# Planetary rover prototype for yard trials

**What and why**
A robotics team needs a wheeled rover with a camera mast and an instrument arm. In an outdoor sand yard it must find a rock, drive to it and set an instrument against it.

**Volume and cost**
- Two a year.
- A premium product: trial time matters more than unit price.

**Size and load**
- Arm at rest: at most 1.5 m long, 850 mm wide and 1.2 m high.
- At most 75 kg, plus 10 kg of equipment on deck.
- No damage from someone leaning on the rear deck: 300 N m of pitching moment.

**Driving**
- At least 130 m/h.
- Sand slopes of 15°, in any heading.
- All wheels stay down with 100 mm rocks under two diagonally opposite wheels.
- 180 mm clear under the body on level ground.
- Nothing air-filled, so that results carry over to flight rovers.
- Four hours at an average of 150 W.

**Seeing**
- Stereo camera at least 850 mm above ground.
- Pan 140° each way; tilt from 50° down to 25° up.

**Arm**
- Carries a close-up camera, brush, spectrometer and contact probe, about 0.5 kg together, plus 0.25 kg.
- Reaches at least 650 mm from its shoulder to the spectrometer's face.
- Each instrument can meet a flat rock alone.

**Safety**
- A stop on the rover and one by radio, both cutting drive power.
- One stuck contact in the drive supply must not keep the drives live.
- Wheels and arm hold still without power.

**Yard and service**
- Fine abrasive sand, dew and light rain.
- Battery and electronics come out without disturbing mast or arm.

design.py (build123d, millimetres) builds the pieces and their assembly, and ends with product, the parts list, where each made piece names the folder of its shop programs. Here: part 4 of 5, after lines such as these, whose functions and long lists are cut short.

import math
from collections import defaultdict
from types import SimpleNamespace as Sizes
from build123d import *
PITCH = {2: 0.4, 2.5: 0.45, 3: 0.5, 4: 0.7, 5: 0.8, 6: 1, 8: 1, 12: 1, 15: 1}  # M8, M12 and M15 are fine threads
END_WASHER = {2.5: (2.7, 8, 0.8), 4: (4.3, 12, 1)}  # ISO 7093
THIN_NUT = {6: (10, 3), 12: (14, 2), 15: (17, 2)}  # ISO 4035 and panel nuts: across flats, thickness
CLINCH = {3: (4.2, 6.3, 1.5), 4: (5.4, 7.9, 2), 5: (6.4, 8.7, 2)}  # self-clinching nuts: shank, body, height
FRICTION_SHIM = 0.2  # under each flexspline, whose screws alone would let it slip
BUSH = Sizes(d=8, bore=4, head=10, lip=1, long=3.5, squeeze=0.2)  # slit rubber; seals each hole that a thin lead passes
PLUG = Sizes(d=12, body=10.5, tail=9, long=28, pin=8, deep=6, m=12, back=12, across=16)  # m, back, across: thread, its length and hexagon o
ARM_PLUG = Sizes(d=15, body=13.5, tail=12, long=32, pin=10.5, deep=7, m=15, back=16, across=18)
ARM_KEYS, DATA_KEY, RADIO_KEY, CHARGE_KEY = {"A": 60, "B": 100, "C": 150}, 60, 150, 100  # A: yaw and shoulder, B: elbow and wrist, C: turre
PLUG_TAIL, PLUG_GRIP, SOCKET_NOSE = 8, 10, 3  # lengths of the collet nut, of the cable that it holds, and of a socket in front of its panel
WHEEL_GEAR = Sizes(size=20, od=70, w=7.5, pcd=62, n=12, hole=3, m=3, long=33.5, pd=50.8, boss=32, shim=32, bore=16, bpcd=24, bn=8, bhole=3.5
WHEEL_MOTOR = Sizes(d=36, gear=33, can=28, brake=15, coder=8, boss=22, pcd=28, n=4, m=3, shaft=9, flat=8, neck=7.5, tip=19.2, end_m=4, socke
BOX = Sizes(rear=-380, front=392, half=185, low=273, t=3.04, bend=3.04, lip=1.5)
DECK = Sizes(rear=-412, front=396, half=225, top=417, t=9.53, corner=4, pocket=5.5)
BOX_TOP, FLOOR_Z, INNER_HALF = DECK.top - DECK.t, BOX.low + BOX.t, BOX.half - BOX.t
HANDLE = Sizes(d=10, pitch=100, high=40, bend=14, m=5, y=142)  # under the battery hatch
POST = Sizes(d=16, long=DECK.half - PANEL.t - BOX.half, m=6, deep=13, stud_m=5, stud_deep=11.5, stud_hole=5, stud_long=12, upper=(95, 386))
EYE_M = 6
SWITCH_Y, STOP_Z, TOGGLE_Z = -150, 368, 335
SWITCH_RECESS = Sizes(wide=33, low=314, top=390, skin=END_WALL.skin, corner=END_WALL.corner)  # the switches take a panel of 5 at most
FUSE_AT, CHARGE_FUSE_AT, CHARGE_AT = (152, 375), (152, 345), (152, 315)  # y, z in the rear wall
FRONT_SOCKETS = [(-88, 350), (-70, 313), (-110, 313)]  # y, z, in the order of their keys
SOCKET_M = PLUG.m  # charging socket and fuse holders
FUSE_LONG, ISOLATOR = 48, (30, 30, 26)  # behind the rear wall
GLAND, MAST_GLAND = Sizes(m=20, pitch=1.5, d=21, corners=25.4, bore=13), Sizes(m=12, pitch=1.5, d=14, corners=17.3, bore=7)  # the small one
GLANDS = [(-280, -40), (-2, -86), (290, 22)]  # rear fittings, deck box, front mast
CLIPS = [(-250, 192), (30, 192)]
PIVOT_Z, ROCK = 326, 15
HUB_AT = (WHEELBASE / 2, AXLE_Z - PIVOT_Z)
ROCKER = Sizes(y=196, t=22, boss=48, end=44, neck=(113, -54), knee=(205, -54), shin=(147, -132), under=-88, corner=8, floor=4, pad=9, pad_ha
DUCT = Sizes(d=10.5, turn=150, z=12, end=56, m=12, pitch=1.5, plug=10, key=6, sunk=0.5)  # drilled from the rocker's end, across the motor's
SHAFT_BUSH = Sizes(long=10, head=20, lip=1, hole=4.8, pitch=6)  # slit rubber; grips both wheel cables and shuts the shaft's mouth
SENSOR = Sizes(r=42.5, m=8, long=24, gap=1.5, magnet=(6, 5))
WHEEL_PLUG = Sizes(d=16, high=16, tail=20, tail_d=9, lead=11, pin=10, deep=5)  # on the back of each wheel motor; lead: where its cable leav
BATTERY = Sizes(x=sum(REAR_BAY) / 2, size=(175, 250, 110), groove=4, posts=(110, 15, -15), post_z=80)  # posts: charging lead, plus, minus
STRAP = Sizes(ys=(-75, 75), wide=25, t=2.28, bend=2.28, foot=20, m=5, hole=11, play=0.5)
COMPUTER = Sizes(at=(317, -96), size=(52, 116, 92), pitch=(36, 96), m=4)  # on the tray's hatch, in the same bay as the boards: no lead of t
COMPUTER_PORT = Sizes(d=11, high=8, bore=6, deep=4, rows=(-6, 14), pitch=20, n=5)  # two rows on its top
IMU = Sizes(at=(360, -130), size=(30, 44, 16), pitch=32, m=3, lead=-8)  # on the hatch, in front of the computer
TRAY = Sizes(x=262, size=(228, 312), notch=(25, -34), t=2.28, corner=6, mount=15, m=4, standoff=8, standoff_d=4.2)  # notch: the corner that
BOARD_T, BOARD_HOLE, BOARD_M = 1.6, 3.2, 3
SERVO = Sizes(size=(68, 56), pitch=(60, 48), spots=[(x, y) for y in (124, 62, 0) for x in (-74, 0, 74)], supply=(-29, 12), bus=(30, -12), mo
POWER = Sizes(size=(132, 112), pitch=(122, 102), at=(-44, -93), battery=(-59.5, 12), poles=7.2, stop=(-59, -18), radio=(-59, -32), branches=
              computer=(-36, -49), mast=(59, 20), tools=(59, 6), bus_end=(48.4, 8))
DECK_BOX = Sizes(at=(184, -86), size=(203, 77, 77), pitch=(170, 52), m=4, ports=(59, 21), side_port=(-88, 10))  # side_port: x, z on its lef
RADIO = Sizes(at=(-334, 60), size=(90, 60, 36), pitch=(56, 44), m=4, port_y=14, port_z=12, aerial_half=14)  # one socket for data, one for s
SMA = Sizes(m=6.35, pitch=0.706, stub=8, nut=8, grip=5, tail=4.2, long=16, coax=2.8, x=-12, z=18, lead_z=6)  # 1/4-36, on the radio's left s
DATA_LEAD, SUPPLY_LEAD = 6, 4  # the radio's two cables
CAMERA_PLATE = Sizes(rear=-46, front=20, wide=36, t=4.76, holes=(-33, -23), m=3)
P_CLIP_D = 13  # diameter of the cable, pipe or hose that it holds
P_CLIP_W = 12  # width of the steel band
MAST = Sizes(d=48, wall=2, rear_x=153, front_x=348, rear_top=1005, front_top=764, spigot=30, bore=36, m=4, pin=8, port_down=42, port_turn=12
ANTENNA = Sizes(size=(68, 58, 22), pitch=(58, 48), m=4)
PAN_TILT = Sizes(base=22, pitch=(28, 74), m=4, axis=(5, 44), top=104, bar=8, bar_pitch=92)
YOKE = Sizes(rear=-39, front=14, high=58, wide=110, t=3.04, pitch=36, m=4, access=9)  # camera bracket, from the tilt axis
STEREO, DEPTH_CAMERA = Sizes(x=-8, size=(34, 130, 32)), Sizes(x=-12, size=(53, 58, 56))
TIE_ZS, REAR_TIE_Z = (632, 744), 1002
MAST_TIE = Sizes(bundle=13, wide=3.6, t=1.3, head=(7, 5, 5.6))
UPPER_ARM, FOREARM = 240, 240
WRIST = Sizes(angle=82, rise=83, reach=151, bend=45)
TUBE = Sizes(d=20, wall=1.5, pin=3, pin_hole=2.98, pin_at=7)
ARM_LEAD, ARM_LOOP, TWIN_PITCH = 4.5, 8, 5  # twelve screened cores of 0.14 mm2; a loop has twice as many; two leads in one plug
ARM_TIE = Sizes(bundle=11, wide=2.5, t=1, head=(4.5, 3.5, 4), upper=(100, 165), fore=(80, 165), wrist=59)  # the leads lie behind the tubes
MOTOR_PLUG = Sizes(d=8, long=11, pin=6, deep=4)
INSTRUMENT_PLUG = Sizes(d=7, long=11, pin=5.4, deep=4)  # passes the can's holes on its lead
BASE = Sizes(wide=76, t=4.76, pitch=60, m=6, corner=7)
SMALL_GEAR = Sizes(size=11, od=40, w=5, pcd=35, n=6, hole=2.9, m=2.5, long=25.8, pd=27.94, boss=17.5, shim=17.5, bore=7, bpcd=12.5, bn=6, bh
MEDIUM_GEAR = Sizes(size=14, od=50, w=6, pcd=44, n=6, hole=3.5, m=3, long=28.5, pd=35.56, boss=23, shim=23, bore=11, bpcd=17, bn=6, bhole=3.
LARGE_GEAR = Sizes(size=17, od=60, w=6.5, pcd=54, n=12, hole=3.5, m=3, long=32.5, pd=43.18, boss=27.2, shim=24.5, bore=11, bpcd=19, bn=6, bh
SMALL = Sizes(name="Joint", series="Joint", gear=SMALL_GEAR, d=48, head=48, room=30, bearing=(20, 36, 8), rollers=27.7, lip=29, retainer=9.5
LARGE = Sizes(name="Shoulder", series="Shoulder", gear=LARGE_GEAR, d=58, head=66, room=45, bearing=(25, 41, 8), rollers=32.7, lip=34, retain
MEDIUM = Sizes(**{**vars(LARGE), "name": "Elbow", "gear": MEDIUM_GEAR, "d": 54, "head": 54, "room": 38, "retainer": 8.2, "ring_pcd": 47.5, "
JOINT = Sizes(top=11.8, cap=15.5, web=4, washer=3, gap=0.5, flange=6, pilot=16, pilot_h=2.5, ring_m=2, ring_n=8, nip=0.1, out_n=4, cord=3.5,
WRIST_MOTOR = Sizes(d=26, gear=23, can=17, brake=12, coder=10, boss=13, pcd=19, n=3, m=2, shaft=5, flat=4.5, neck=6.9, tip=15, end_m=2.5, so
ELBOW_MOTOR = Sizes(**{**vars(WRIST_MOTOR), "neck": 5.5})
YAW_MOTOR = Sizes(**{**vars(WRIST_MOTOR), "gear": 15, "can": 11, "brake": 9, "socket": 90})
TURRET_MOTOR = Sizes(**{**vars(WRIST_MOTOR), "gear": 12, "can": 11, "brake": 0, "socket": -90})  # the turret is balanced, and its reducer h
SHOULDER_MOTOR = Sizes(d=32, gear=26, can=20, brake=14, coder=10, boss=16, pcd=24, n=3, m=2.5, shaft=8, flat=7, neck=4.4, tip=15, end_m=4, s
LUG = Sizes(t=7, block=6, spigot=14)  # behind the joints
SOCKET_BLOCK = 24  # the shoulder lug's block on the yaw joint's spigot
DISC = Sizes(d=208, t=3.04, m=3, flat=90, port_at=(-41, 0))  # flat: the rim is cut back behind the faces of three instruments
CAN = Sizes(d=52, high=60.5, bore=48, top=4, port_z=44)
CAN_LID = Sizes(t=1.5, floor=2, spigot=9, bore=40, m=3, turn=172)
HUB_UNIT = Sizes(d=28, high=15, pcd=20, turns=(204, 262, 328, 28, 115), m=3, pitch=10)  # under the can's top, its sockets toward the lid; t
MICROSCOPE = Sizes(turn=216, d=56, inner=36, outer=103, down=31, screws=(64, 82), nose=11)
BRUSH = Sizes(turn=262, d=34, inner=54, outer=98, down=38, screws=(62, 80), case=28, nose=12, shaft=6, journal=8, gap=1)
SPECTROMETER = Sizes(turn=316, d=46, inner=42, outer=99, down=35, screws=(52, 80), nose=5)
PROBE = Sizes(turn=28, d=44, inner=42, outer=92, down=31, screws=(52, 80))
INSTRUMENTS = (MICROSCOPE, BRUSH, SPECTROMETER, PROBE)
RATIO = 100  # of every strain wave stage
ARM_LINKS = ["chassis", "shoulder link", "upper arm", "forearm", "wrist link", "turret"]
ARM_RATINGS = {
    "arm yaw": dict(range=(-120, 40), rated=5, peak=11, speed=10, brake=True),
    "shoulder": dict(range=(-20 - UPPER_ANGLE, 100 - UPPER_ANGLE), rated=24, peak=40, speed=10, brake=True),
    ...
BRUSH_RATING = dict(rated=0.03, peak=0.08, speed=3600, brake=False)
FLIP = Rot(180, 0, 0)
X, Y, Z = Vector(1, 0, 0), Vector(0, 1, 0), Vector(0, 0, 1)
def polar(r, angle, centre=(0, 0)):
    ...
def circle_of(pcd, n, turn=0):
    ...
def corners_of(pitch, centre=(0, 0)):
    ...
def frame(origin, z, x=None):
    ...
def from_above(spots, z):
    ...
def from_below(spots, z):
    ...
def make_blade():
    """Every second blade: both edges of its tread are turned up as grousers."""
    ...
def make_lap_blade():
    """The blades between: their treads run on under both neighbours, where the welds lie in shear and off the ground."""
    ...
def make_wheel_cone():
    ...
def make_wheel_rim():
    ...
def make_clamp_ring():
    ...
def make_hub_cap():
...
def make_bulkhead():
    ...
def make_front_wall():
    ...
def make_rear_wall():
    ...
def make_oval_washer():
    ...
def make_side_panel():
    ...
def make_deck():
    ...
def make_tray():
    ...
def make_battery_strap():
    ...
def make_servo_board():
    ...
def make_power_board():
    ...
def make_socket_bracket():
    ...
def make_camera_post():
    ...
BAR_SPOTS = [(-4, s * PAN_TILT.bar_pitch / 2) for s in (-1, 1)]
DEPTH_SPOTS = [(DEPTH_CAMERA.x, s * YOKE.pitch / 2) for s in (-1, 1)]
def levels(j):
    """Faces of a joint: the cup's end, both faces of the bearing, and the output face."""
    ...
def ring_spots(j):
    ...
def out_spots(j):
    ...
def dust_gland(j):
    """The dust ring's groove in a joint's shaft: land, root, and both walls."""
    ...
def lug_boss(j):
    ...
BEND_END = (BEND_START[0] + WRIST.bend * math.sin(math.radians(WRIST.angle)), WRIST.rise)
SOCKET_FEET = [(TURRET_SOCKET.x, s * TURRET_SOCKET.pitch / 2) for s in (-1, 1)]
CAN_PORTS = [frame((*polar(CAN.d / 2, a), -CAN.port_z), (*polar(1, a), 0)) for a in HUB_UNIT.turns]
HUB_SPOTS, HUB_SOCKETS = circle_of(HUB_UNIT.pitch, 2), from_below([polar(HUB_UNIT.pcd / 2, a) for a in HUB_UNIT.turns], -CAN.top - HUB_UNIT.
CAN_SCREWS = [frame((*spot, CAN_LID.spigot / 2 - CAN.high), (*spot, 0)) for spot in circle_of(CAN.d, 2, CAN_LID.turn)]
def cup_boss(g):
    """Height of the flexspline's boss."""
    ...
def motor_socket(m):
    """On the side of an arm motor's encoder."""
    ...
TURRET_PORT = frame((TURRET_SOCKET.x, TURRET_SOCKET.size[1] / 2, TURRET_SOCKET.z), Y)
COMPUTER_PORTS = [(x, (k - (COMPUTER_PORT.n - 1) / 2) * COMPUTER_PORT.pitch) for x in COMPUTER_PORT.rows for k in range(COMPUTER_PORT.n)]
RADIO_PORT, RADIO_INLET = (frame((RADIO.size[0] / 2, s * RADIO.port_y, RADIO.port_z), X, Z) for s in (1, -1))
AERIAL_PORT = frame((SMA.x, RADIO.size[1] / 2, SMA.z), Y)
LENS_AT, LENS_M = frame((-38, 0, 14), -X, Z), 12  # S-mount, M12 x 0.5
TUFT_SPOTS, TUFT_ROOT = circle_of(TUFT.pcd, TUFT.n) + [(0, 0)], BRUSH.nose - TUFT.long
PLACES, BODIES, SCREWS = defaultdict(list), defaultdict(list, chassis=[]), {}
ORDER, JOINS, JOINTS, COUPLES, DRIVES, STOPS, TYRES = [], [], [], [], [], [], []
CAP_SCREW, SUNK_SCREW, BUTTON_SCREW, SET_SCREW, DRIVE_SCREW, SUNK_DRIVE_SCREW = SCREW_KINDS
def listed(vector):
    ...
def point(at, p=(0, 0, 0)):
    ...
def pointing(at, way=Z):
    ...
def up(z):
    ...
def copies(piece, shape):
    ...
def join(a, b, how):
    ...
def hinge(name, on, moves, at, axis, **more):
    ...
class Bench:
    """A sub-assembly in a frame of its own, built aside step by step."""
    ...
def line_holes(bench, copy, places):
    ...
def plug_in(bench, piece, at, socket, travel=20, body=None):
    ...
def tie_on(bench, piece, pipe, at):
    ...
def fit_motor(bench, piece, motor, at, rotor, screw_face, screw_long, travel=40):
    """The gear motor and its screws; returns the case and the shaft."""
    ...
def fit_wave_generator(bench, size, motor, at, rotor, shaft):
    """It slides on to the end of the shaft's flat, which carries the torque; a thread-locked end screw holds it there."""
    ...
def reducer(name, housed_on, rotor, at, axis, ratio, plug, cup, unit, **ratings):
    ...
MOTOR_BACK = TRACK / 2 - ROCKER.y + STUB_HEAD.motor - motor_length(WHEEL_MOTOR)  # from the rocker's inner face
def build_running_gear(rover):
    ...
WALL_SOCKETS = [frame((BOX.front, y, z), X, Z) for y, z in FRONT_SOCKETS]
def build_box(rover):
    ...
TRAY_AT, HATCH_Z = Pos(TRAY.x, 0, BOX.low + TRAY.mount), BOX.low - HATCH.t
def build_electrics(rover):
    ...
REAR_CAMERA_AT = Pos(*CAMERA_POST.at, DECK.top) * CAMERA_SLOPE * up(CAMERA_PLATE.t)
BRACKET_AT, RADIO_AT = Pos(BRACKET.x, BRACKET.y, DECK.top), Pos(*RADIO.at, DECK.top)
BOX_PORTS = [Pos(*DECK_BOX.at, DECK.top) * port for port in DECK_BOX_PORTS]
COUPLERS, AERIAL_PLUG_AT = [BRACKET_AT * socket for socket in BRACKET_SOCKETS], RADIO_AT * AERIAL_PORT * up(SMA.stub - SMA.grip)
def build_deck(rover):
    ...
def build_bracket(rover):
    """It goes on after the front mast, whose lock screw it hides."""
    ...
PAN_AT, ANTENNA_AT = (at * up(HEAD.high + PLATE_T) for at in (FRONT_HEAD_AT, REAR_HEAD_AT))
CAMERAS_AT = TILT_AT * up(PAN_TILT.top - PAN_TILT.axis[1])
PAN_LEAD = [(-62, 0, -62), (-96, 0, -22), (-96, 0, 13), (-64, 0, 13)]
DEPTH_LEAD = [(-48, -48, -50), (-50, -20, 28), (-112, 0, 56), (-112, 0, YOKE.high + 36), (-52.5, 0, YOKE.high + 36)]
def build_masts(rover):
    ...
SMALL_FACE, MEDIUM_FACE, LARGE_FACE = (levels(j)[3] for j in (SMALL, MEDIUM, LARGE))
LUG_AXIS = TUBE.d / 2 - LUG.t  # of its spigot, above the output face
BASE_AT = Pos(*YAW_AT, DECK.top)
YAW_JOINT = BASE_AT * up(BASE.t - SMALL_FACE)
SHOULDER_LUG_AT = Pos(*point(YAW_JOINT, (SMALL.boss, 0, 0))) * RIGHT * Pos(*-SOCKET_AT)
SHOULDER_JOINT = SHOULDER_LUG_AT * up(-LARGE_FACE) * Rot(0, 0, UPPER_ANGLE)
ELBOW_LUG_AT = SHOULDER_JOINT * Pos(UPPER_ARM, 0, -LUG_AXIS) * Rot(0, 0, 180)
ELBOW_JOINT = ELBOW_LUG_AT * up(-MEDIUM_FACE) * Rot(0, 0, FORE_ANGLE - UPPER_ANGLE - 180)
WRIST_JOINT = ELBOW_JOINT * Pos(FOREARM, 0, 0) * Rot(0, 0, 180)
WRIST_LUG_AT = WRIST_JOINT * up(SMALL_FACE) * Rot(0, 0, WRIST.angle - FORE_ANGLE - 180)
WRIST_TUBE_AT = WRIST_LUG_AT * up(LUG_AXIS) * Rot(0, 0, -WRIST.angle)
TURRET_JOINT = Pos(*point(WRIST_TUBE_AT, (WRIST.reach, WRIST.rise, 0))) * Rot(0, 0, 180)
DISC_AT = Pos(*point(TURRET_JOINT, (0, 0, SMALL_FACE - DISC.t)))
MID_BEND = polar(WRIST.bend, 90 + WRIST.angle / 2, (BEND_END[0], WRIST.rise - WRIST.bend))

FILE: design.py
def build_joint(name, j, motor_piece, motor, at, output_at, fixed, output, retainer=None):
    """One arm joint. fixed: the body of its housing; output: the body of its shaft, which stands as output_at."""
    g, (cup, seat_top, low, face), rotor = j.gear, levels(j), f"{name} motor"
    turned = at.inverse() * output_at * up(-face)

    cap = Bench(f"{name} cap", at, fixed)
    cap.put(f"{j.name} cap")
    unit = fit_motor(cap, motor_piece, motor, up(JOINT.cap), rotor, JOINT.web, 8)
    plug = fit_wave_generator(cap, j.name, motor, Pos(), rotor, unit[1])

    shaft = Bench(f"{name} shaft", at, output)
    shaft.put(f"{j.name} shaft", turned)
    shaft.put(f"{j.series} dust ring", up(sum(dust_gland(j)[2:]) / 2))

    joint = Bench(f"{name} joint", at, fixed)
    joint.housing = joint.put(f"{j.name} housing")
    joint.bearing(f"{j.series} bearing", up(low), -Z, output, fixed)
    joint.put(retainer or f"{j.name} retainer", up(low - j.retainer), -Z)
    joint.screws(SUNK_DRIVE_SCREW, JOINT.ring_m, j.ring_screw, from_below(ring_spots(j), low - j.retainer))
    joint.take(shaft, -Z, 60)
    for piece, z in (("friction shim", seat_top - FRICTION_SHIM), ("washer", seat_top), ("friction shim", cup - FRICTION_SHIM)):
        joint.put(f"{j.name} {piece}", turned * up(z), body=output)
    flexspline = joint.put(f"{j.name} flexspline", turned, body=output)
    joint.screws(DRIVE_SCREW, g.bm, j.flex_screw, [turned * p for p in from_above(circle_of(g.bpcd, g.bn), cup + cup_boss(g))], output)
    joint.put(f"{j.name} circular spline")
    joint.take(cap, Z, 40)
    joint.screws(DRIVE_SCREW, g.m, 20, from_above(circle_of(g.pcd, g.n, 30), JOINT.cap))
    plug_in(joint, "Motor plug", up(JOINT.cap) * motor_socket(motor), unit[0])

    parent, child = sorted((fixed, output), key=ARM_LINKS.index)
    rating = dict(ARM_RATINGS[name])
    hinge(name, parent, child, at, pointing(at), range=list(rating.pop("range")))
    reducer(name, fixed, rotor, at, pointing(at), RATIO if fixed == child else -RATIO, plug, flexspline, unit, **rating)
    return joint


def pin(bench, at, body, *through, long=TUBE.d):
    """A cross pin, its middle on the origin of at."""
    copy = bench.put(f"Dowel pin {TUBE.pin}x{long}", at * up(-long / 2), pointing(at), long + 4, body)
    join(copy, through[0], "press")
    join(*through, "glue")


def bolt_output(bench, j, at, grip, body, kind=DRIVE_SCREW, long=12):
    """Screws into a joint's output flange, from behind what it carries."""
    bench.screws(kind, j.out_m, long, [at * p for p in from_below(out_spots(j), -grip)], body)


def nose(i):
    """Where an instrument's front piece stands."""
    return Rot(0, 0, i.turn) * frame((i.outer - i.nose, 0, -i.down), X, Y)


def build_turret(hand):
    """The can is bolted on past its hub. Each instrument then slides in, its plug first, and is plugged in from below; the lid only shuts the can."""
    disc, junction = Bench("instrument disc", DISC_AT, "turret"), Bench("junction", DISC_AT, "turret")
    disc.put("Turret disc")
    socket = disc.put("Turret socket", up(DISC.t))
    disc.screws(BUTTON_SCREW, DISC.m, 8, from_below(SOCKET_FEET, 0))
    plug_in(disc, "Instrument plug", up(DISC.t) * TURRET_PORT, socket)
    can, hub = junction.put("Junction can"), junction.put("Instrument hub", way=-Z)
    junction.screws(SUNK_SCREW, HUB_UNIT.m, 12, from_above(HUB_SPOTS, 0))
    hand.take(disc, -Z, 60)
    hand.take(junction, -Z, 80)
    bolt_output(hand, SMALL, DISC_AT, CAN.top, "turret")

    head, spindle = Bench("instrument head", DISC_AT, "turret"), nose(BRUSH)
    for piece, i in zip(("Microscope", "Brush", "Spectrometer", "Probe"), INSTRUMENTS):
        at = Rot(0, 0, i.turn)
        unit = [head.place(piece, at)]
        if i is BRUSH:
            unit += [head.place("Brush head", spindle, "brush")] + [head.place("Brush tuft", spindle * p, "brush") for p in from_above(TUFT_SPOTS, TUFT_ROOT)]
            hinge("brush", "turret", "brush", DISC_AT * spindle, pointing(spindle))
            DRIVES.append({"joint": "brush", "by": unit[:2], **BRUSH_RATING})
        head.step(unit, pointing(at, X), 70)
        head.screws(BUTTON_SCREW, DISC.m, 8, [at * p for p in from_above([(r, 0) for r in i.screws], DISC.t)])
    for piece, at in (("Microscope lens ring", nose(MICROSCOPE)), ("Spectrometer face", nose(SPECTROMETER)), ("Spectrometer window", nose(SPECTROMETER))):
        head.put(piece, at, pointing(at), 20)
    for at in HUB_SOCKETS:
        plug_in(head, "Instrument plug", at, hub, 50)
    line_holes(head, can, CAN_PORTS)
    head.put("Can lid", way=-Z)
    for at in CAN_SCREWS:
        head.screws(BUTTON_SCREW, CAN_LID.m, 6, [at])
    hand.steps += head.steps


def build_arm(rover):
    forward = lambda at: pointing(at, X)
    around = frame((-ARM_TIE.wide / 2, 0, 0), X, Z)  # a tie on a tube that runs along x
    yaw = build_joint("arm yaw", SMALL, "Yaw motor", YAW_MOTOR, YAW_JOINT, YAW_JOINT * up(SMALL_FACE), "shoulder link", "chassis")
    shoulder = build_joint("shoulder", LARGE, "Shoulder motor", SHOULDER_MOTOR, SHOULDER_JOINT, SHOULDER_LUG_AT, "upper arm", "shoulder link")
    elbow = build_joint("elbow", MEDIUM, "Elbow motor", ELBOW_MOTOR, ELBOW_JOINT, ELBOW_LUG_AT, "forearm", "upper arm")
    wrist = build_joint("wrist", SMALL, "Wrist motor", WRIST_MOTOR, WRIST_JOINT, WRIST_LUG_AT, "forearm", "wrist link")
    turret = build_joint("turret", SMALL, "Turret motor", TURRET_MOTOR, TURRET_JOINT, DISC_AT * up(DISC.t), "wrist link", "turret", "Turret retainer")

    base = Bench("arm base", body="shoulder link")
    base.take(yaw, Z, 60)
    base.put("Arm base", BASE_AT, -Z, body="chassis")
    bolt_output(base, SMALL, BASE_AT, 0, "chassis", SUNK_DRIVE_SCREW, 10)
    lug = base.put("Shoulder lug", SHOULDER_LUG_AT, X)
    pin(base, YAW_JOINT * Pos(SMALL.boss + TUBE.pin_at, 0, 0), None, yaw.housing, lug, long=SOCKET_BLOCK)

    upper = Bench("upper link", body="upper arm")
    upper.take(shoulder, Z, 60)
    tube = upper.put("Upper arm", SHOULDER_JOINT * Pos(LARGE.boss, 0, 0), forward(SHOULDER_JOINT))
    pin(upper, SHOULDER_JOINT * Pos(LARGE.boss + TUBE.pin_at, 0, 0), None, shoulder.housing, tube)
    lug = upper.put("Elbow lug", ELBOW_LUG_AT, forward(SHOULDER_JOINT))
    pin(upper, ELBOW_LUG_AT * Pos(lug_boss(MEDIUM) + TUBE.pin_at, 0, LUG_AXIS), None, lug, tube)
    for x in ARM_TIE.upper:
        tie_on(upper, "Arm tie", tube, SHOULDER_JOINT * Pos(x, 0, 0) * around)

    fore = Bench("fore link", body="forearm")
    fore.take(elbow, Z, 60)
    tube = fore.put("Forearm", ELBOW_JOINT * Pos(MEDIUM.boss, 0, 0), forward(ELBOW_JOINT))
    fore.take(wrist, forward(ELBOW_JOINT), 60)
    for joint, j in ((elbow, MEDIUM), (wrist, SMALL)):
        pin(fore, joint.at * Pos(j.boss + TUBE.pin_at, 0, 0), None, joint.housing, tube)
    for x in ARM_TIE.fore:
        tie_on(fore, "Arm tie", tube, ELBOW_JOINT * Pos(x, 0, 0) * around)

    hand = Bench("hand", body="wrist link")
    hand.take(turret, Z, 60)
    tube = hand.put("Wrist tube", WRIST_TUBE_AT, -X)
    pin(hand, TURRET_JOINT * Pos(SMALL.boss + TUBE.pin_at, 0, 0), None, turret.housing, tube)
    lug = hand.put("Link lug", WRIST_LUG_AT, -forward(WRIST_LUG_AT))
    pin(hand, WRIST_LUG_AT * Pos(lug_boss(SMALL) + TUBE.pin_at, 0, LUG_AXIS), None, lug, tube)
    for at in (Pos(*MID_BEND) * Rot(0, 0, WRIST.angle / 2), Pos(ARM_TIE.wrist, WRIST.rise)):
        tie_on(hand, "Arm tie", tube, WRIST_TUBE_AT * at * around)
    build_turret(hand)

    base.take(upper, -Y, 40)
    bolt_output(base, LARGE, SHOULDER_LUG_AT, LUG.t, "shoulder link")
    rover.take(base, Z, 60)
    rover.screws(CAP_SCREW, BASE.m, 12, [BASE_AT * p for p in from_above(corners_of((BASE.pitch, BASE.pitch)), BASE.t)])
    rover.take(fore, -Y, 40)
    bolt_output(rover, MEDIUM, ELBOW_LUG_AT, LUG.t, "upper arm")
    rover.take(hand, Y, 40)
    bolt_output(rover, SMALL, WRIST_LUG_AT, LUG.t, "wrist link")


ROVER = Bench("rover")
for build in (build_box, build_running_gear, build_electrics, build_deck, build_masts, build_bracket, build_arm):
    build(ROVER)
ORDER += ROVER.steps


# ================================================================ cables
CABLES = []
BLACK, GREY, RED, WHITE = "black rubber", "#b4b4bc plastic", "red plastic", "#c8c4bc plastic"


def run(body, points, at=Pos()):
    return [(body, point(at, p)) for p in points]


def fixed(*points):
    return run("chassis", points)


def cable(d, finish, corners, bend=None):
    """Straight between the corners, which are rounded as widely as their legs allow, up to the bend radius."""
    bodies, ps = zip(*corners)
    ways = [(b - a).normalized() for a, b in zip(ps, ps[1:])]
    halves = [0] + [math.tan(math.radians(a.get_angle(b)) / 2) for a, b in zip(ways, ways[1:])] + [0]
    room = [(b - a).length / max(s + t, 1e-6) for a, b, s, t in zip(ps, ps[1:], halves, halves[1:])]
    through = [(bodies[0], ps[0], ways[0])]
    for k in range(1, len(ps) - 1):
        back = halves[k] * min(room[k - 1], room[k], bend or 5 * d)
        through += [(bodies[k], ps[k] - ways[k - 1] * back, ways[k - 1]), (bodies[k], ps[k] + ways[k] * back, ways[k])]
    through.append((bodies[-1], ps[-1], ways[-1]))
    through = through[:1] + [b for a, b in zip(through, through[1:]) if (b[1] - a[1]).length > 0.5]
    CABLES.append({"d": d, "finish": finish, "through": [[body, listed(p), listed(way)] for body, p, way in through]})


def beside(corners, u, v):
    """The same way for one lead of a bundle, which starts u to its right and v above it."""
    bodies, ps = zip(*corners)
    ways = [(b - a).normalized() for a, b in zip(ps, ps[1:])]
    right = ways[0].cross(Z).normalized()
    aside, lead = right * u + right.cross(ways[0]) * v, []
    for body, p, before, after in zip(bodies, ps, ways[:1] + ways, ways + ways[-1:]):
        aside -= before * aside.dot(before + after) / before.dot(before + after)
        lead.append((body, p + aside))
        aside -= after * aside.dot(after)
    return lead


def socket_at(board_at, spot, z=None):
    """A socket on one of the boards, or the point at height z over it."""
    p = point(TRAY_AT, (board_at[0] + spot[0], board_at[1] + spot[1], TRAY.standoff + BOARD_T))
    return p.X, p.Y, z or p.Z


def down_to(board_at, spot, z):
    return [socket_at(board_at, spot, z), socket_at(board_at, spot)]


def lay_wheel_cables():
    """From the plug on each motor through its rocker and the hollow shaft, up out of the differential, to its servo board."""
    duct = [(*polar(r, DUCT.turn, HUB_AT), MOTOR_BACK - WHEEL_PLUG.lead) for r in (WHEEL_PLUG.tail, 110)]
    for k, (side, s) in enumerate((side, s) for side in SIDES for s in (1, -1)):
        at = SIDES[side] * Pos(0, PIVOT_Z, ROCKER.y)
        beam = duct + [(185, -71, 14), (95, -71, 16), (24, -14, 18), (SHAFT_BUSH.pitch / 2, 0, 18), (SHAFT_BUSH.pitch / 2, 0, -60)]
        turn = point(at, (s * SHAFT_BUSH.pitch / 2, 0, 3 - ROCKER.y))
        lane = 5 * math.copysign(1, turn.Y) * (2 - math.copysign(1, turn.X)) / 2
        cable(5, BLACK, run(f"{side} rocker", [(s * x, y, z) for x, y, z in beam], at)
              + fixed(tuple(turn), (turn.X, turn.Y, 399), (70, lane, 399), (120, lane + 20, 378), (160, lane + 20, 378), *down_to(SERVO.spots[k], SERVO.motor, 356 + 5 * k)), 15)


def lay_supply():
    # Every lead between a hatch's module and the rest of the rover is 300 longer than it lies here, so that the module can be laid on the ground
    b, over = BATTERY, BOX_TOP - 7
    x, z = b.x + b.size[0] / 2 + 6, BOX.low + b.post_z
    charge, plus, minus = b.posts
    fuse, switch = (BOX.rear + FUSE_LONG, *FUSE_AT), BOX.rear + SWITCH_RECESS.skin + ISOLATOR[2] + 8
    forward = lambda y: [(-190, y - 35, 380), (-150, y, 380), (150, y, 380)]
    pole = lambda s: down_to(POWER.at, (POWER.battery[0], POWER.battery[1] + s * POWER.poles / 2), 380)
    cable(4, RED, fixed((x, plus, z), (x + 16, plus, z), (x + 16, plus, over), (-300, FUSE_AT[0], over), (-300, *FUSE_AT), fuse))
    cable(4, RED, fixed((fuse[0] - 8, fuse[1], fuse[2] + 5.5), (fuse[0] - 8, fuse[1], over), (-305, -142, over), (-305, SWITCH_Y + 5, TOGGLE_Z + 5), (switch, SWITCH_Y + 5, TOGGLE_Z + 5)))
    cable(4, RED, fixed((switch, SWITCH_Y + 5, TOGGLE_Z - 5), (-260, SWITCH_Y + 5, TOGGLE_Z - 5), *forward(-113)[:2], (120, -92, 380), *pole(1)))
    cable(4, BLACK, fixed((x, minus, z), (x + 16, minus, z), (x + 16, -118, 380), (120, -98, 380), *pole(-1)))
    (fy, fz), (sy, sz), back = CHARGE_FUSE_AT, CHARGE_AT, BOX.rear + 12
    cable(2.5, RED, fixed((x, charge + 2, z), (x + 14, charge + 2, z), (x + 14, fy, fz), (fuse[0], fy, fz)))
    cable(2.5, RED, fixed((fuse[0] - 8, fy, fz - 5.5), (fuse[0] - 8, fy, sz + 2), (back, sy, sz + 2)))
    cable(2.5, BLACK, fixed((x, charge - 2, z), (x + 18, charge - 2, z), (x + 18, sy, sz - 2), (back, sy, sz - 2)))
    cable(4, "yellow plastic", fixed((BOX.rear + 47, SWITCH_Y - 8, STOP_Z), (-260, SWITCH_Y - 8, STOP_Z), *forward(-124)[:2], (120, -124, 380), *down_to(POWER.at, POWER.stop, 374)))
    cable(5, GREY, fixed(*down_to(POWER.at, POWER.computer, 390)[::-1], *from_computer(0, 390)[::-1]))
    for k, (branch, board) in enumerate(zip(POWER.branches, SERVO.spots)):  # two cores of 0.75 mm2, each pair behind its own fuse
        cable(4, RED, fixed(*down_to(POWER.at, branch, 342 - 2 * k)[::-1], *down_to(board, SERVO.supply, 342 - 2 * k)))


def lay_bus():
    """CAN: one twisted pair from the computer through all nine servo boards to the terminator on the power board."""
    way = [*from_computer(4, 386), (200, 40, 380)]
    for k, s in ((0, 1), (1, 1), (2, 1), (5, -1), (4, -1), (3, -1), (6, 1), (7, 1), (8, 1)):
        cable(2.2, GREY, fixed(*way, *down_to(SERVO.spots[k], (-s * SERVO.bus[0], SERVO.bus[1]), way[-1][2])))
        way = down_to(SERVO.spots[k], (s * SERVO.bus[0], SERVO.bus[1]), 318)[::-1]
    cable(2.2, GREY, fixed(*way, (272, -24, 318), *down_to(POWER.at, POWER.bus_end, 318)))


def from_computer(k, z):
    """Up out of the k-th socket on its top."""
    x, y = (a + b for a, b in zip(COMPUTER.at, COMPUTER_PORTS[k]))
    return [(x, y, BOX.low + COMPUTER.size[2] + COMPUTER_PORT.high - COMPUTER_PORT.deep), (x, y, z)]


def in_plug(at, p, *more):
    """A cable's way out of the plug that stands there, and on along its axis."""
    return [tuple(point(at, (0, 0, p.long + z))) for z in (-PLUG_GRIP, 0, *more)]


def lay_sensor_cables():
    x, y = IMU.at[0] + IMU.lead, IMU.at[1] - 6
    cable(3, GREY, fixed(*from_computer(5, 386), (x, y, 386), (x, y, BOX.low + IMU.size[2])))
    for k, s, window in ((1, -1, -116), (9, 1, -34)):
        y, z = ROCKER.y - SENSOR.gap - SENSOR.long, PIVOT_Z + SENSOR.r
        cable(3, BLACK, fixed(*from_computer(k, 392), (160, window, 386), (120, window, 386), (62, s * 90, 390), (0, s * 120, z), (0, s * y, z)))

    # deck box: through the gland behind it go its lead to the computer, and the instruments' Ethernet to the arm's third socket
    (gx, gy), (upper, lower), (y, z) = GLANDS[1], (in_plug(at, PLUG, 18)[::-1] for at in BOX_PORTS[:2]), FRONT_SOCKETS[2]
    cable(5, BLACK, fixed(*from_computer(2, 392), (160, -104, 385), (120, -104, 385), (gx + 3, gy, 390), (gx + 3, gy, 486), (20, gy, 490), *upper), 20)
    cable(5, BLACK, fixed((BOX.front - ARM_PLUG.back, y, z - 4), (362, y, z - 4), (362, -168, z - 4), (200, -168, 366), (160, -140, 384), (60, -140, 384), (gx - 3, gy, 384), (gx - 3, gy, 470),
                          (gx - 3, gy + 44, 470), (gx - 3, gy + 44, 424), *lower), 20)

    # rear camera; the radio takes its supply from the power board, whose stop loop runs through its relay, and its data from the deck box
    (gx, gy), inlet, data = GLANDS[0], in_plug(RADIO_AT * RADIO_INLET, PLUG, 20)[::-1], in_plug(RADIO_AT * RADIO_PORT, PLUG, 46)
    under = lambda y: [(40, y - 40, 384), (-150, y - 40, 384), (-172, y - 30, 394), (gx, y, 394)]
    cable(4, BLACK, fixed(*from_computer(3, 390), (160, -78, 385), *under(gy - 2.5), (gx, gy - 2.5, 458)) + run("chassis", [(46, 0, 12), (18, 0, 14)], REAR_CAMERA_AT))
    cable(SUPPLY_LEAD, BLACK, fixed(*down_to(POWER.at, POWER.radio, 372)[::-1], (120, -132, 372), *under(gy + 2.5), (gx, gy + 2.5, 456), (inlet[0][0], gy + 50, 440), *inlet))
    clipped = [(cx + dx, cy + 18, DECK.top + 6) for (cx, cy), dx in zip(CLIPS, (-40, 60))]
    cable(DATA_LEAD, BLACK, fixed(*data, (-290, 170, 423), *clipped, (96, 90, 423), *in_plug(BOX_PORTS[2], PLUG, 30)[::-1]))
    x, y, z = point(AERIAL_PLUG_AT, (0, 0, SMA.long))
    top = DECK.top + RADIO.size[2] + SMA.lead_z
    cable(SMA.coax, BLACK, fixed((x, RADIO.at[1] + RADIO.aerial_half - SMA.grip, top), (x, y + 14, top), (x, y + 14, z), (x, y - SMA.grip, z)))

    # antenna: inside the rear mast; a drip loop hangs under its bush
    x, port, top = MAST.rear_x, MAST.rear_top - MAST.port_down, ANTENNA_AT.position.Z + 10
    out, rise, tied = (polar(MAST.d / 2 + r, MAST.port_turn + turn, (x, 0)) for r, turn in ((14, 0), (14, -42), (8, 0)))
    cable(BUSH.bore, WHITE, fixed(*from_computer(8, 399), (280, -30, 399), (200, -8, 392), (x, 0, 392), (x, 0, port), (*out, port), (*out, port - MAST.drip), (*rise, port - MAST.drip), (*rise, port + 5),
                                  (*tied, REAR_TIE_Z - 10), (*tied, REAR_TIE_Z + 12), (x - 52, 12, 1024), (x - 78, 0, top - 22), (x - 62, 0, top), (x - ANTENNA.size[0] / 2, 0, top)), 12)

    # front mast: pan-tilt unit and both cameras, tied on behind the tube; the stereo camera's lead hangs on the left, in a loop for the head's whole range
    (gx, gy), behind, end = GLANDS[2], MAST.front_x - (MAST.d + MAST_TIE.bundle) / 2, (STEREO.x, STEREO.size[1] / 2, 19)
    starts = [down_to(POWER.at, POWER.mast, 385)[::-1]] + [[*from_computer(k, 392), (x, y, 392), (x, -20, 385)] for k, x, y in ((6, 358, -110), (7, 350, -90))]
    heads = [run("chassis", PAN_LEAD, PAN_AT),
             fixed((302, 4, 772), (296, 36, 806), (316, 72, 780), (334, 100, 736), (344, 146, 776)) + run("camera head", [(end[0], 130, end[2]), end], CAMERAS_AT),
             fixed((302, -4, 772), (296, -12, 796), (304, -56, 832)) + run("camera head", DEPTH_LEAD, CAMERAS_AT)]
    for start, head, (dx, dy) in zip(starts, heads, circle_of(6.6, 3, 180)):
        cable(5.5, BLACK, fixed(*start, (gx + dx, gy + dy, 385), (gx + dx, gy + dy, 455), (behind + dx, dy, 520), (behind + dx, dy, TIE_ZS[-1] + 9)) + head, 22)
    x, z = DEPTH_LEAD[-1][0], YOKE.high + 20
    cable(3, BLACK, run("camera head", [(x, 0, z), (x - 55, 0, z), (x - 57, -1, z - 14)], CAMERAS_AT))  # the depth camera's supply leaves its lead above the ferrite


def into_motor(body, at, motor):
    """Along a joint's side and into the plug on its motor."""
    z, tip = JOINT.cap + motor_socket(motor).position.Z, motor.d / 2 + MOTOR_PLUG.long
    return run(body, [(*polar(r, motor.socket), height) for r, height in ((tip + 4 * ARM_LEAD, 12), (tip + 4 * ARM_LEAD, z), (tip, z))], at)


def lay_arm_cables():
    """Two leads to each socket in the front wall, three grey loops to the deck, and from there six plugged leads through the clip and behind the tubes, in a loop round each joint."""
    d, behind, plugs, clip = ARM_LEAD, -(TUBE.d + ARM_TIE.bundle) / 2, [], point(BRACKET_AT * BRACKET_CLIP, (0, 0, CLIP_AXIS))
    in_clip = iter(polar((P_CLIP_D - d) / 2, turn, (clip.X, clip.Y)) for turn in (330, 270, 30, 90, 150, 210))
    for k, (socket, coupler, out) in enumerate(zip(WALL_SOCKETS, COUPLERS, (512, 505, 484))):
        _, y, z = socket.position
        for n, s in ((2 * k, 1), (2 * k + 1, -1)):
            board, spot = (SERVO.spots[4 + n], SERVO.motor) if n < 5 else (POWER.at, POWER.tools)
            high, lane = 348 + 5 * n, 364 - 5 * (n % 3)
            cable(d, WHITE, fixed(*down_to(board, spot, high)[::-1], (280, -22, high), (lane, -22, high), (lane, y + s * d / 2, z + 1), (BOX.front - ARM_PLUG.back, y + s * d / 2, z + 1)))
            tail, (cx, cy) = in_plug(coupler * up(-ARM_PLUG.back) * FLIP * Pos(s * TWIN_PITCH / 2, 0), ARM_PLUG, 8), next(in_clip)
            plugs.append(fixed(*tail, *[(cx, cy, z) for z in (tail[0][2], clip.Z - P_CLIP_W / 2, clip.Z + P_CLIP_W / 2, clip.Z + 24 + cy - clip.Y)]))
        start, end = (in_plug(at * up(SOCKET_NOSE), ARM_PLUG) for at in (socket, coupler))
        _, ey, ez = end[0]
        cable(ARM_LOOP, GREY, fixed(*start, (out, y, z), (out, (y + ey) / 2, ez - 35), (out - 45, ey, ez), *end[::-1]), 70)

    ring = lambda r, *steps: [(*polar(r, angle), z) for angle, z in steps]
    to_shoulder = fixed((302, -106, 503), (294, -137, 494)) + run("shoulder link", [(-28, 30, 26)] + ring(54, (180, 14), (230, 10)) + ring(42, (285, 22)), YAW_JOINT)
    to_elbow = to_shoulder + run("upper arm", [(20, 38, behind), (ARM_TIE.upper[0] - 20, 0, behind), (ARM_TIE.upper[1] + 16, 0, behind)], SHOULDER_JOINT)
    to_elbow += run("upper arm", ring(43, (120, behind), (65, -5)), SHOULDER_JOINT * Pos(UPPER_ARM, 0, 0)) + run("forearm", ring(43, (120, -30)), ELBOW_JOINT)
    to_wrist = to_elbow + run("forearm", ring(43, (65, behind - 2)) + [(ARM_TIE.fore[0] - 18, 0, behind), (ARM_TIE.fore[1] + 16, 0, behind)], ELBOW_JOINT)
    to_turret = to_wrist + run("forearm", ring(40, (45, behind)) + ring(48, (115, behind - 4)), WRIST_JOINT)
    bend = [(*polar(WRIST.bend / math.cos(math.radians(WRIST.angle / 4)), 90 + WRIST.angle * k / 4, (BEND_END[0], WRIST.rise - WRIST.bend)), behind) for k in (3, 1)]
    to_turret += run("wrist link", [(8, -60, 10), (34, -34, -2), (31, 4, behind), (2, 34, behind - 1)] + bend + [(ARM_TIE.wrist + 14, WRIST.rise, behind)], WRIST_TUBE_AT)

    lead = lambda k, way, u, v: plugs[k] + beside(to_turret, u * d / 2, v * d / 2)[:len(way)]
    plug = point(up(DISC.t) * TURRET_PORT, (0, 0, INSTRUMENT_PLUG.long))
    for way in (plugs[0] + fixed((290, -52, 514), (257, -62, 521)) + into_motor("shoulder link", YAW_JOINT, YAW_MOTOR)[1:],
                lead(1, to_shoulder[:-1], 0, 2.8) + run("shoulder link", ring(56, (285, 30)), YAW_JOINT) + into_motor("upper arm", SHOULDER_JOINT, SHOULDER_MOTOR),
                lead(2, to_elbow, 1, 1) + into_motor("forearm", ELBOW_JOINT, ELBOW_MOTOR),
                lead(3, to_wrist, 1, -1) + into_motor("forearm", WRIST_JOINT, WRIST_MOTOR),
                lead(4, to_turret, -1, 1) + into_motor("wrist link", TURRET_JOINT, TURRET_MOTOR),
                lead(5, to_turret, -1, -1) + run("wrist link", [(-20, 38, 36), (35, 60, 32), (15, 110, 24)], DISC_AT) + run("turret", [(plug.X, 85, plug.Z), tuple(plug)], DISC_AT)):
        cable(d, WHITE, way, 40)

    # in the can each lead rises in a quarter circle to its plug
    r, z = HUB_UNIT.pcd / 2, -CAN.port_z
    to_hub = lambda turn: [(*polar(r, turn), z), (*polar(r, turn), -CAN.top - HUB_UNIT.high - INSTRUMENT_PLUG.long)]
    turn = HUB_UNIT.turns[-1]
    cable(BUSH.bore, WHITE, run("turret", [(*DISC.port_at, DISC.t), (*DISC.port_at, -24), (*polar(46, turn + 35), z), (*polar(42, turn), z), *to_hub(turn)], DISC_AT), 12)
    for i, turn in zip(INSTRUMENTS, HUB_UNIT.turns):
        cable(BUSH.bore, BLACK, run("turret", [(*polar(i.inner / math.cos(math.radians(turn - i.turn)), turn), z), *to_hub(turn)], DISC_AT), 12)


for lay in (lay_wheel_cables, lay_supply, lay_bus, lay_sensor_cables, lay_arm_cables):
    lay()


# ================================================================ pieces
ALLOY, HARD_ALLOY, SHEET = "aluminium 6061-T6", "aluminium 7075-T6", "aluminium 5052-H32"
ANODISED, BLACK_ANODISED, PAINTED, STAINLESS = "clear anodised aluminium", "black anodised", "light grey paint", "stainless steel"
MADE = [
    (ALLOY, ANODISED, ["Wheel cone", "Wheel rim", "Hub cap", "Wheel hub", "Axle tube", "Differential case", "Post", "Bulkhead", "Front wall", "Rear wall", "Deck",
                       "Camera post", "Camera plate", "Mast foot", "Mast collar", "Mast head", "Front plate", "Rear plate", "Arm base", "Link lug", "Elbow lug", "Shoulder lug", "Upper arm",
                       "Forearm", "Wrist tube", "Junction can", "Can lid", "Clamp ring", "Stop washer", *[f"{j.name} {part}" for j in (SMALL, MEDIUM, LARGE) for part in ("housing", "cap", "retainer")]]),
    (ALLOY, BLACK_ANODISED, ["Rocker"]),
    (ALLOY, PAINTED, ["Rear mast", "Front mast"]),
    (HARD_ALLOY, ANODISED, ["Stub axle", "Stub flange", "Drive flange", "Bearing spacer", *[f"{j.name} {part}" for j in (SMALL, MEDIUM, LARGE) for part in ("shaft", "washer")]]),
    (SHEET, "aluminium", ["Tub", "Side panel", "Oval washer", "Flange shim", "Tray", "Battery hatch", "Tray hatch", "Battery strap", "Differential lid", "Socket bracket", "Camera bracket", "Turret disc"]),
    (SHEET, BLACK_ANODISED, ["Rocker cover", "Plug lid"]),
    ("stainless steel 17-4PH H1025", STAINLESS, ["Rocker shaft"]),  # its keyway bears 300 MPa when someone leans on the deck
    ("stainless steel 303", STAINLESS, ["Idler stub"]),
    ("stainless spring steel 301", STAINLESS, ["Blade", "Lap blade"]),
    ("FR4", "green", ["Servo board", "Power board"]),
    ("foam", "black foam", ["Deck gasket", "Battery gasket", "Tray gasket", "Cover gasket", "Lid gasket"]),  # closed-cell EPDM, with an adhesive back
]
PIECES = {name: {"folder": name.lower().replace(" ", "_"), "material": material, "finish": finish} for material, finish, names in MADE for name in names}
PIECES["Turret retainer"] = {**PIECES["Joint retainer"], "finish": BLACK_ANODISED}
SCREW_COAT = {"10.9": "zinc steel", "12.9": "zinc flake steel"}  # ISO 10683 on class 12.9, which plating would embrittle
PIECES.update({name: {"bought": standard, "finish": SCREW_COAT.get(standard.split()[-1], STAINLESS)} for name, standard in SCREWS.items()})


def thread(m, start, end, male=False, pitch=None):
    return {"male": male, "d": m, "pitch": pitch or PITCH[m], "from": listed(start), "to": listed(end)}


def tapped(spots, m, z, end):
    return [thread(m, (x, y, z), (x, y, end)) for x, y in spots]


def buy(name, material, *parts, **more):
    """A bought unit; each part is (piece, finish, grams) with its threads, if it has any."""
    for piece, finish, grams, *threads in parts:
        PIECES[piece] = {"bought": name, "material": material, "finish": finish, "grams": grams, **({"threads": threads} if threads else {}), **more}


def buy_bearing(piece, name, inner, outer):
    buy(name, "bearing steel", (f"{piece} bearing inner ring", "ground steel", inner), (f"{piece} bearing outer ring", "ground steel", outer))


def buy_reducer(piece, g, torque, spline, cup, plug, threads=()):
    buy(f"strain wave reducer, cup component set {g.size} with Oldham coupling, {RATIO} to 1, {torque} N m", "alloy steel",
        (f"{piece} circular spline", "bright steel", spline, *threads), (f"{piece} flexspline", "bright steel", cup), (f"{piece} wave generator", "bright steel", plug))
    buy(f"diamond-coated friction shim {g.bore} x {g.shim} x {FRICTION_SHIM}, {g.bn} holes on {g.bpcd}", "steel", (f"{piece} friction shim", "nickel", round(g.shim ** 2 / 1200, 1)))


def buy_motor(piece, m, rating, grams):
    buy(f"brushless planetary gear motor {m.d} mm, 24 V {rating}, with socket, winding thermistor and 12 V multi-turn absolute SSI encoder" + ", spring brake" * bool(m.brake), "steel",
        (f"{piece} motor", "#2c2628 paint", grams, *tapped(circle_of(m.pcd, m.n), m.m, 0, 2 * m.m + 1)),
        (f"{piece} motor shaft", "bright steel", m.shaft * m.shaft // 6, *tapped([(0, 0)], m.end_m, -m.tip, 9 - m.tip)))


def feet(i):
    return tapped([(r, 0) for r in i.screws], DISC.m, 0, -7)

for piece, standard in {"Lock nut": f"ISO7040 M{STRAP.m}", "Clinch stud": f"STUD M{POST.stud_m}x{POST.stud_long}", "Clinch standoff": f"STANDOFF M{BOARD_M}x{TRAY.standoff}",
                        "Dowel pin 3x20": "ISO2338 3x20", "Dowel pin 3x24": "ISO2338 3x24", "Magnet": "MAGNET 6x5", "Cap O-ring": "ORING 73x3",
                        "Flange O-ring": "ORING 58x2.5", "Eye nut": f"ISO4035 M{EYE_M}", **{f"Clinch nut M{m}": f"CLINCH M{m}" for m in CLINCH},
                        "Joint dust ring": "ORING 23x3.5", "Shoulder dust ring": "ORING 28x3.5"}.items():
    PIECES[piece] = {"bought": standard}
PIECES.update({f"Pivot bearing {ring} ring": {"bought": "BEARING 6005"} for ring in ("inner", "outer")})
for m, (_, d, t) in END_WASHER.items():
    buy(f"large washer ISO7093 M{m}, {d} x {t}, stainless A2", "stainless steel", (f"Large washer M{m}", STAINLESS, round(d * d * t / 180, 1)))
buy_bearing("Wheel", "thin section bearing 50 x 65 x 7, radial, C3, 6.1 kN", 21, 30)
buy_bearing("Joint", "crossed roller bearing 20 x 36 x 8, split outer ring, 3.1 kN", 16.4, 23.6)
buy_bearing("Shoulder", "crossed roller bearing 25 x 41 x 8, split outer ring, 3.83 kN", 21, 29)
buy_reducer("Wheel", WHEEL_GEAR, 40, 130, 56, 84, tapped(circle_of(WHEEL_GEAR.pcd, WHEEL_GEAR.n), WHEEL_GEAR.m, WHEEL_GEAR.w, 0))
buy_reducer("Shoulder", LARGE_GEAR, 24, 75, 30, 45)
buy_reducer("Elbow", MEDIUM_GEAR, 7.8, 45, 18, 27)
buy_reducer("Joint", SMALL_GEAR, 5, 25, 10, 15)
buy_motor("Wheel", WHEEL_MOTOR, "40 W, 18 to 1, 0.6 N m", 400)
buy_motor("Shoulder", SHOULDER_MOTOR, "15 W, 28 to 1, 0.35 N m", 220)
buy_motor("Elbow", ELBOW_MOTOR, "10 W, 28 to 1, 0.15 N m, long flat", 125)
buy_motor("Wrist", WRIST_MOTOR, "10 W, 28 to 1, 0.15 N m", 125)
buy_motor("Yaw", YAW_MOTOR, "5 W, 28 to 1, 0.075 N m", 95)
buy_motor("Turret", TURRET_MOTOR, "5 W, 19 to 1, 0.05 N m", 60)
buy("mitre gear, module 3, 20 teeth, hardened, core yield at least 370 MPa, bore 25 with keyway", "steel C45", ("Side gear", "blackened steel", 250))
buy("mitre gear, module 3, 20 teeth, hardened, bore 28", "steel C45", ("Idler gear", "blackened steel", 240))
buy("flanged composite bush 25 x 28 x 21.5, flange 35", "mild steel strip with sintered bronze and PTFE lining", ("Idler bush", "tin-plated steel", 24))
buy("taper screw plug DIN906 M12x1.5, stainless A2, hexagon socket 6", "stainless steel", ("Drain plug", STAINLESS, 7, thread(DUCT.m, (0, 0, -DUCT.plug), (0, 0, 0), True, DUCT.pitch)))
buy("slit rubber gland insert for a 16 mm bore, two holes for 5 mm cable", "rubber", ("Shaft bush", BLACK, 2))
buy("rotary shaft seal 60 x 80 x 8, type AS with dust lip, nbr", "rubber", ("Wheel seal", BLACK, 39))
buy("seal sleeve 55 x 60 x 20, stainless, hardened to 58 HRC, plunge ground", "hardened stainless steel", ("Seal sleeve", "ground steel", 71))
buy("rotary shaft seal 30 x 47 x 7, type AS with dust lip, nbr", "rubber", ("Pivot seal", BLACK, 16))
buy("shaft circlip DIN 471 25 x 1.2, groove 23.9 x 1.3", "spring steel", ("Circlip", "blackened steel", 1.8), flexible=True)
buy("shim ring 25 x 35 x 1, steel, DIN 988", "steel", ("Gear shim", "bright steel", 3.7))
buy("parallel key DIN6885 A 8 x 7 x 20, steel C45, yield at least 370 MPa", "steel C45", ("Key", "bright steel", 8))
buy("eye bolt M6, 75 kg, stainless A2", "stainless steel", ("Eye bolt", STAINLESS, 45, thread(EYE_M, (0, 0, -13), (0, 0, 0), True)))
buy("rubber buffer mount 15 x 15 M4, two tapped holes", "rubber", ("Rubber mount", BLACK, 7, *tapped([(0, 0)], TRAY.m, 0, 4), *tapped([(0, 0)], TRAY.m, 15, 11)))
buy("rubber grommet for a 25 mm hole, 25 x 19, 2 mm panel", "rubber", ("Grommet", BLACK, 3), flexible=True)
buy("slit rubber cable bush for an 8 mm hole, bore 4", "rubber", ("Cable bush", BLACK, 0.2))
buy("potted Ethernet hub, five keyed sockets with switched 12 V, 2 A", "pa66", ("Instrument hub", "black plastic", 16, *tapped(HUB_SPOTS, HUB_UNIT.m, -CAN.top, -CAN.top - 9.5)))
buy("push-pull cable plug 7 mm, keyed, 6 pole, 2 A", "brass", ("Instrument plug", "nickel", 3))
buy("socket box with lead, keyed push-pull, 6 pole, 2 A", "aluminium", ("Turret socket", "aluminium", 20, *tapped(SOCKET_FEET, DISC.m, 0, 7)))
buy("push-pull cable plug 8 mm, keyed, 12 pole, 2 A", "brass", ("Motor plug", "nickel", 4))
buy("clip-on ferrite sleeve for a 5.5 mm cable", "ferrite", ("Ferrite", "black plastic", 12))
buy("bow handle 10 mm, 100 between M5 threads", "aluminium", ("Handle", BLACK_ANODISED, 32, *tapped([(s * HANDLE.pitch / 2, 0) for s in (-1, 1)], HANDLE.m, 0, -2 * HANDLE.m)))
for piece, g, seal, grams in (("Cable gland", GLAND, "multi-hole seal", 12), ("Mast gland", MAST_GLAND, "cable 3.5 to 7 mm", 4)):
    buy(f"cable gland M{g.m} x {g.pitch}, polyamide, {seal}", "pa6", (piece, "black plastic", grams, thread(g.m, (0, 0, -8), (0, 0, 0), True, g.pitch)))
buy("nylon cable clip 15 mm, 12 wide, M4", "pa66", ("Cable clip", "white plastic", 2))
buy("cable tie 3.6 x 300, nylon, 180 N", "pa66", ("Mast tie", "black plastic", 1.4), flexible=True)
buy("cable tie 2.5 x 140, nylon, 80 N", "pa66", ("Arm tie", "white plastic", 0.4), flexible=True)
for key in ARM_KEYS:
    kind, screwed = f"key {key}, 26 pole, 2 A, IP68", thread(ARM_PLUG.m, (0, 0, -ARM_PLUG.back), (0, 0, 0), True)
    buy(f"push-pull panel socket M15 x 1, {kind}", "brass", (f"Panel socket {key}", "nickel", 17, screwed))
    buy(f"push-pull panel coupler M15 x 1, {kind}", "brass", (f"Panel coupler {key}", "nickel", 17, screwed))
    buy(f"push-pull cable plug 15 mm, {kind}, collet for 8 mm cable", "brass", (f"Loop plug {key}", "nickel", 26))
    buy(f"push-pull cable plug 15 mm, {kind}, collet and seal for two 4.5 mm cables", "brass", (f"Lead plug {key}", "nickel", 26))
buy("thin panel nut M15x1, hexagon 17, 2 thick, brass", "brass", ("Panel nut", "nickel", 1.3, thread(ARM_PLUG.m, (0, 0, 0), (0, 0, THIN_NUT[ARM_PLUG.m][1]))))
buy("bend relief for a 15 mm push-pull plug, 8 mm cable", "rubber", ("Bend relief", BLACK, 2))
buy("P-clip 13 mm, band 12 wide, rubber-lined steel, M5", "zinc steel", ("P-clip band", "zinc steel", 6.1))
buy("P-clip 13 mm, band 12 wide, rubber-lined steel, M5", "rubber", ("P-clip liner", BLACK, 1.4), flexible=True)
buy("push-pull panel socket M12 x 1, charging key, 2 pole, 10 A, finger-safe, IP68", "brass", ("Charging socket", "nickel", 10, thread(PLUG.m, (0, 0, -PLUG.back), (0, 0, 0), True)))
buy("sealing cap for a 12 mm push-pull socket, charging key", "pa66", ("Charging cap", "black plastic", 2))
buy("push-pull cable plug 12 mm, data key, 10 pole, 2 A, collet for 5 to 6 mm cable", "brass", ("Plug", "nickel", 14))
buy("push-pull cable plug 12 mm, radio key, 4 pole, 2 A, collet for 4 mm cable", "brass", ("Radio plug", "nickel", 14))
buy("angled push-pull cable plug 16 mm, keyed, 12 pole, 5 A", "pa66", ("Wheel connector", "black plastic", 8))
buy("self-adhesive foam strip EPDM 25 x 3", "foam", ("Battery pad", "black foam", 2))
for piece, amps in (("Main fuse", 25), ("Charging fuse", 6.3)):
    buy(f"panel fuse holder M12 x 1, 30 A, with ceramic fuse 6.3 x 32, {amps} A slow", "pa6", (piece, "black plastic", 14, thread(SOCKET_M, (0, 0, -10), (0, 0, 0), True)))
buy("battery isolator toggle switch M12, two poles, 30 A 36 V DC", "brass", ("Isolator switch", "nickel", 45, thread(12, (0, 0, 0.5), (0, 0, 12), True)), ("Isolator nut", "nickel", 1.1, thread(12, (0, 0, 0), (0, 0, THIN_NUT[12][1]))))
buy("emergency stop switch for a 22 mm hole, 30 mm mushroom, twist release, 2 NC contacts", "pa6", ("Stop button body", "#d8a838 plastic", 14, thread(22, (0, 0, -13), (0, 0, -0.5), True, 1.5)),
    ("Stop button head", RED, 9), ("Stop button nut", "grey plastic", 4, thread(22, (0, 0, 0), (0, 0, 6), pitch=1.5)), ("Stop button contacts", "grey plastic", 28))
buy("LiFePO4 battery 25.6 V 25 Ah, with 40 A protection board, balancer and thermistor", "ABS", ("Battery", "#24303c plastic", 7000))
buy("fanless navigation computer 9 to 36 V 25 W, with Ethernet, USB, two terminated CAN ports and logic inputs and outputs", "aluminium", ("Computer", "dark grey paint", 900, *tapped(corners_of(COMPUTER.pitch), COMPUTER.m, 0, 10)))
buy("inertial measurement unit, 5 V, USB", "aluminium", ("Inertial unit", "orange paint", 35, *tapped(IMU_FEET, IMU.m, 0, 7.5)))
buy("two-axis Hall position sensor M8 x 1, 25 mm stroke, 5 V", "stainless steel", ("Angle sensor", STAINLESS, 8, thread(SENSOR.m, (0, 0, 0), (0, 0, SENSOR.long), True)))
buy("Ethernet switch box for the radio and the instruments, 12 V 8 W", "aluminium", ("Deck box", "#26282c paint", 750, *tapped(corners_of(DECK_BOX.pitch), DECK_BOX.m, 0, 10)))
buy("radio modem with remote stop relay and SMA socket, 12 V 5 W", "aluminium", ("Radio", PAINTED, 220, *tapped(corners_of(RADIO.pitch), RADIO.m, 0, 10),
     thread(SMA.m, point(AERIAL_PORT, (0, 0, 2)), point(AERIAL_PORT, (0, 0, SMA.stub)), True, SMA.pitch)))
buy("low-profile aerial, 2.4 GHz, adhesive base, with RG316 lead", "ABS", ("Radio aerial", "black plastic", 25))
buy("SMA crimp plug for RG316, 1/4-36", "brass", ("Aerial plug", "nickel", 3, thread(SMA.m, (0, 0, 0), (0, 0, SMA.grip), pitch=SMA.pitch)))
buy("rear camera with 6 mm lens, USB, 5 V", "aluminium", ("Rear camera", "#4a1c24 paint", 70, *tapped([(x, 0) for x in CAMERA_PLATE.holes], CAMERA_PLATE.m, 0, 7),
     thread(LENS_M, point(LENS_AT), point(LENS_AT, (0, 0, -6)), pitch=0.5)), ("Rear camera lens", "black paint", 30, thread(LENS_M, (0, 0, -5), (0, 0, 0), True, 0.5)))
buy("positioning antenna with receiver, USB, 5 V", "ABS", ("Antenna", "#b82430 plastic", 110, *tapped(corners_of(ANTENNA.pitch), ANTENNA.m, 0, 10)))
buy("pan-tilt actuator unit with worm drives, encoders and controller, 12 V 8 W, 3 N m", "aluminium", ("Pan base", "black paint", 300, *tapped(corners_of(PAN_TILT.pitch), PAN_TILT.m, 0, 10)),
    ("Pan body", "black paint", 520), ("Tilt yoke", "black paint", 130))
buy("stereo camera, 100 mm base, USB, 5 V 2.5 W", "aluminium", ("Stereo camera", "#c09a40 paint", 260, *tapped(BAR_SPOTS, YOKE.m, 0, 7)))
buy("time-of-flight depth camera, Ethernet, 12 V 9 W", "aluminium", ("Depth camera", "#26282c paint", 290, *tapped(DEPTH_SPOTS, YOKE.m, 0, 7)), ("Depth camera back", "#b82430 paint", 70))
buy("close-up camera with ring light, Ethernet, 12 V 2 W", "aluminium", ("Microscope", "#38343a paint", 150, *feet(MICROSCOPE)), ("Microscope lens ring", "aluminium", 15))
buy("rock brush unit with gear motor and controller, 12 V 3 W, 600 rpm, 0.03 N m", "aluminium", ("Brush", "#e0dcd4 paint", 70, *feet(BRUSH)), ("Brush head", "#e0dcd4 paint", 15), ("Brush tuft", "dark grey paint", 0.3))
buy("X-ray spectrometer head, Ethernet, 12 V 2 W", "aluminium", ("Spectrometer", "aluminium", 150, *feet(SPECTROMETER)), ("Spectrometer face", "black paint", 15), ("Spectrometer window", "#d8d0b8 plastic", 1))
buy("three-finger contact sensor, 12 V", "aluminium", ("Probe", "grey paint", 100, *feet(PROBE)))

if __name__ == "__main__":
    assembly = Compound(children=[
        *copies("Blade", make_blade()),  # Blade
        *copies("Lap blade", make_lap_blade()),  # Lap blade
        *copies("Wheel cone", make_wheel_cone()),  # Wheel cone
        *copies("Wheel rim", make_wheel_rim()),  # Wheel rim
        *copies("Clamp ring", make_clamp_ring()),  # Clamp ring
        *copies("Hub cap", make_hub_cap()),  # Hub cap
        *copies("Drive flange", make_drive_flange()),  # Drive flange
        *copies("Bearing spacer", make_bearing_spacer()),  # Bearing spacer
        *copies("Wheel hub", make_wheel_hub()),  # Wheel hub
        *copies("Stub axle", make_stub_axle()),  # Stub axle
        *copies("Stub flange", make_stub_flange()),  # Stub flange
        *copies("Rocker", make_rocker()),  # Rocker
        *copies("Rocker cover", make_rocker_cover()),  # Rocker cover
        *copies("Plug lid", make_plug_lid()),  # Plug lid
        *copies("Axle tube", make_axle_tube()),  # Axle tube
        *copies("Flange shim", make_flange_shim()),  # Flange shim
        *copies("Rocker shaft", make_rocker_shaft()),  # Rocker shaft
        *copies("Differential case", make_differential_case()),  # Differential case
        *copies("Differential lid", make_differential_lid()),  # Differential lid
        *copies("Idler stub", make_idler_stub()),  # Idler stub
        *copies("Post", make_post()),  # Post
        *copies("Stop washer", make_stop_washer()),  # Stop washer
        *copies("Tub", make_tub()),  # Tub
        *copies("Battery hatch", make_battery_hatch()),  # Battery hatch
        *copies("Tray hatch", make_tray_hatch()),  # Tray hatch
        *copies("Bulkhead", make_bulkhead()),  # Bulkhead
        *copies("Front wall", make_front_wall()),  # Front wall
        *copies("Rear wall", make_rear_wall()),  # Rear wall
        *copies("Oval washer", make_oval_washer()),  # Oval washer
        *copies("Side panel", make_side_panel()),  # Side panel
        *copies("Deck", make_deck()),  # Deck
        *copies("Tray", make_tray()),  # Tray
        *copies("Battery strap", make_battery_strap()),  # Battery strap
        *copies("Servo board", make_servo_board()),  # Servo board
        *copies("Power board", make_power_board()),  # Power board
        *copies("Socket bracket", make_socket_bracket()),  # Socket bracket
        *copies("Camera post", make_camera_post()),  # Camera post
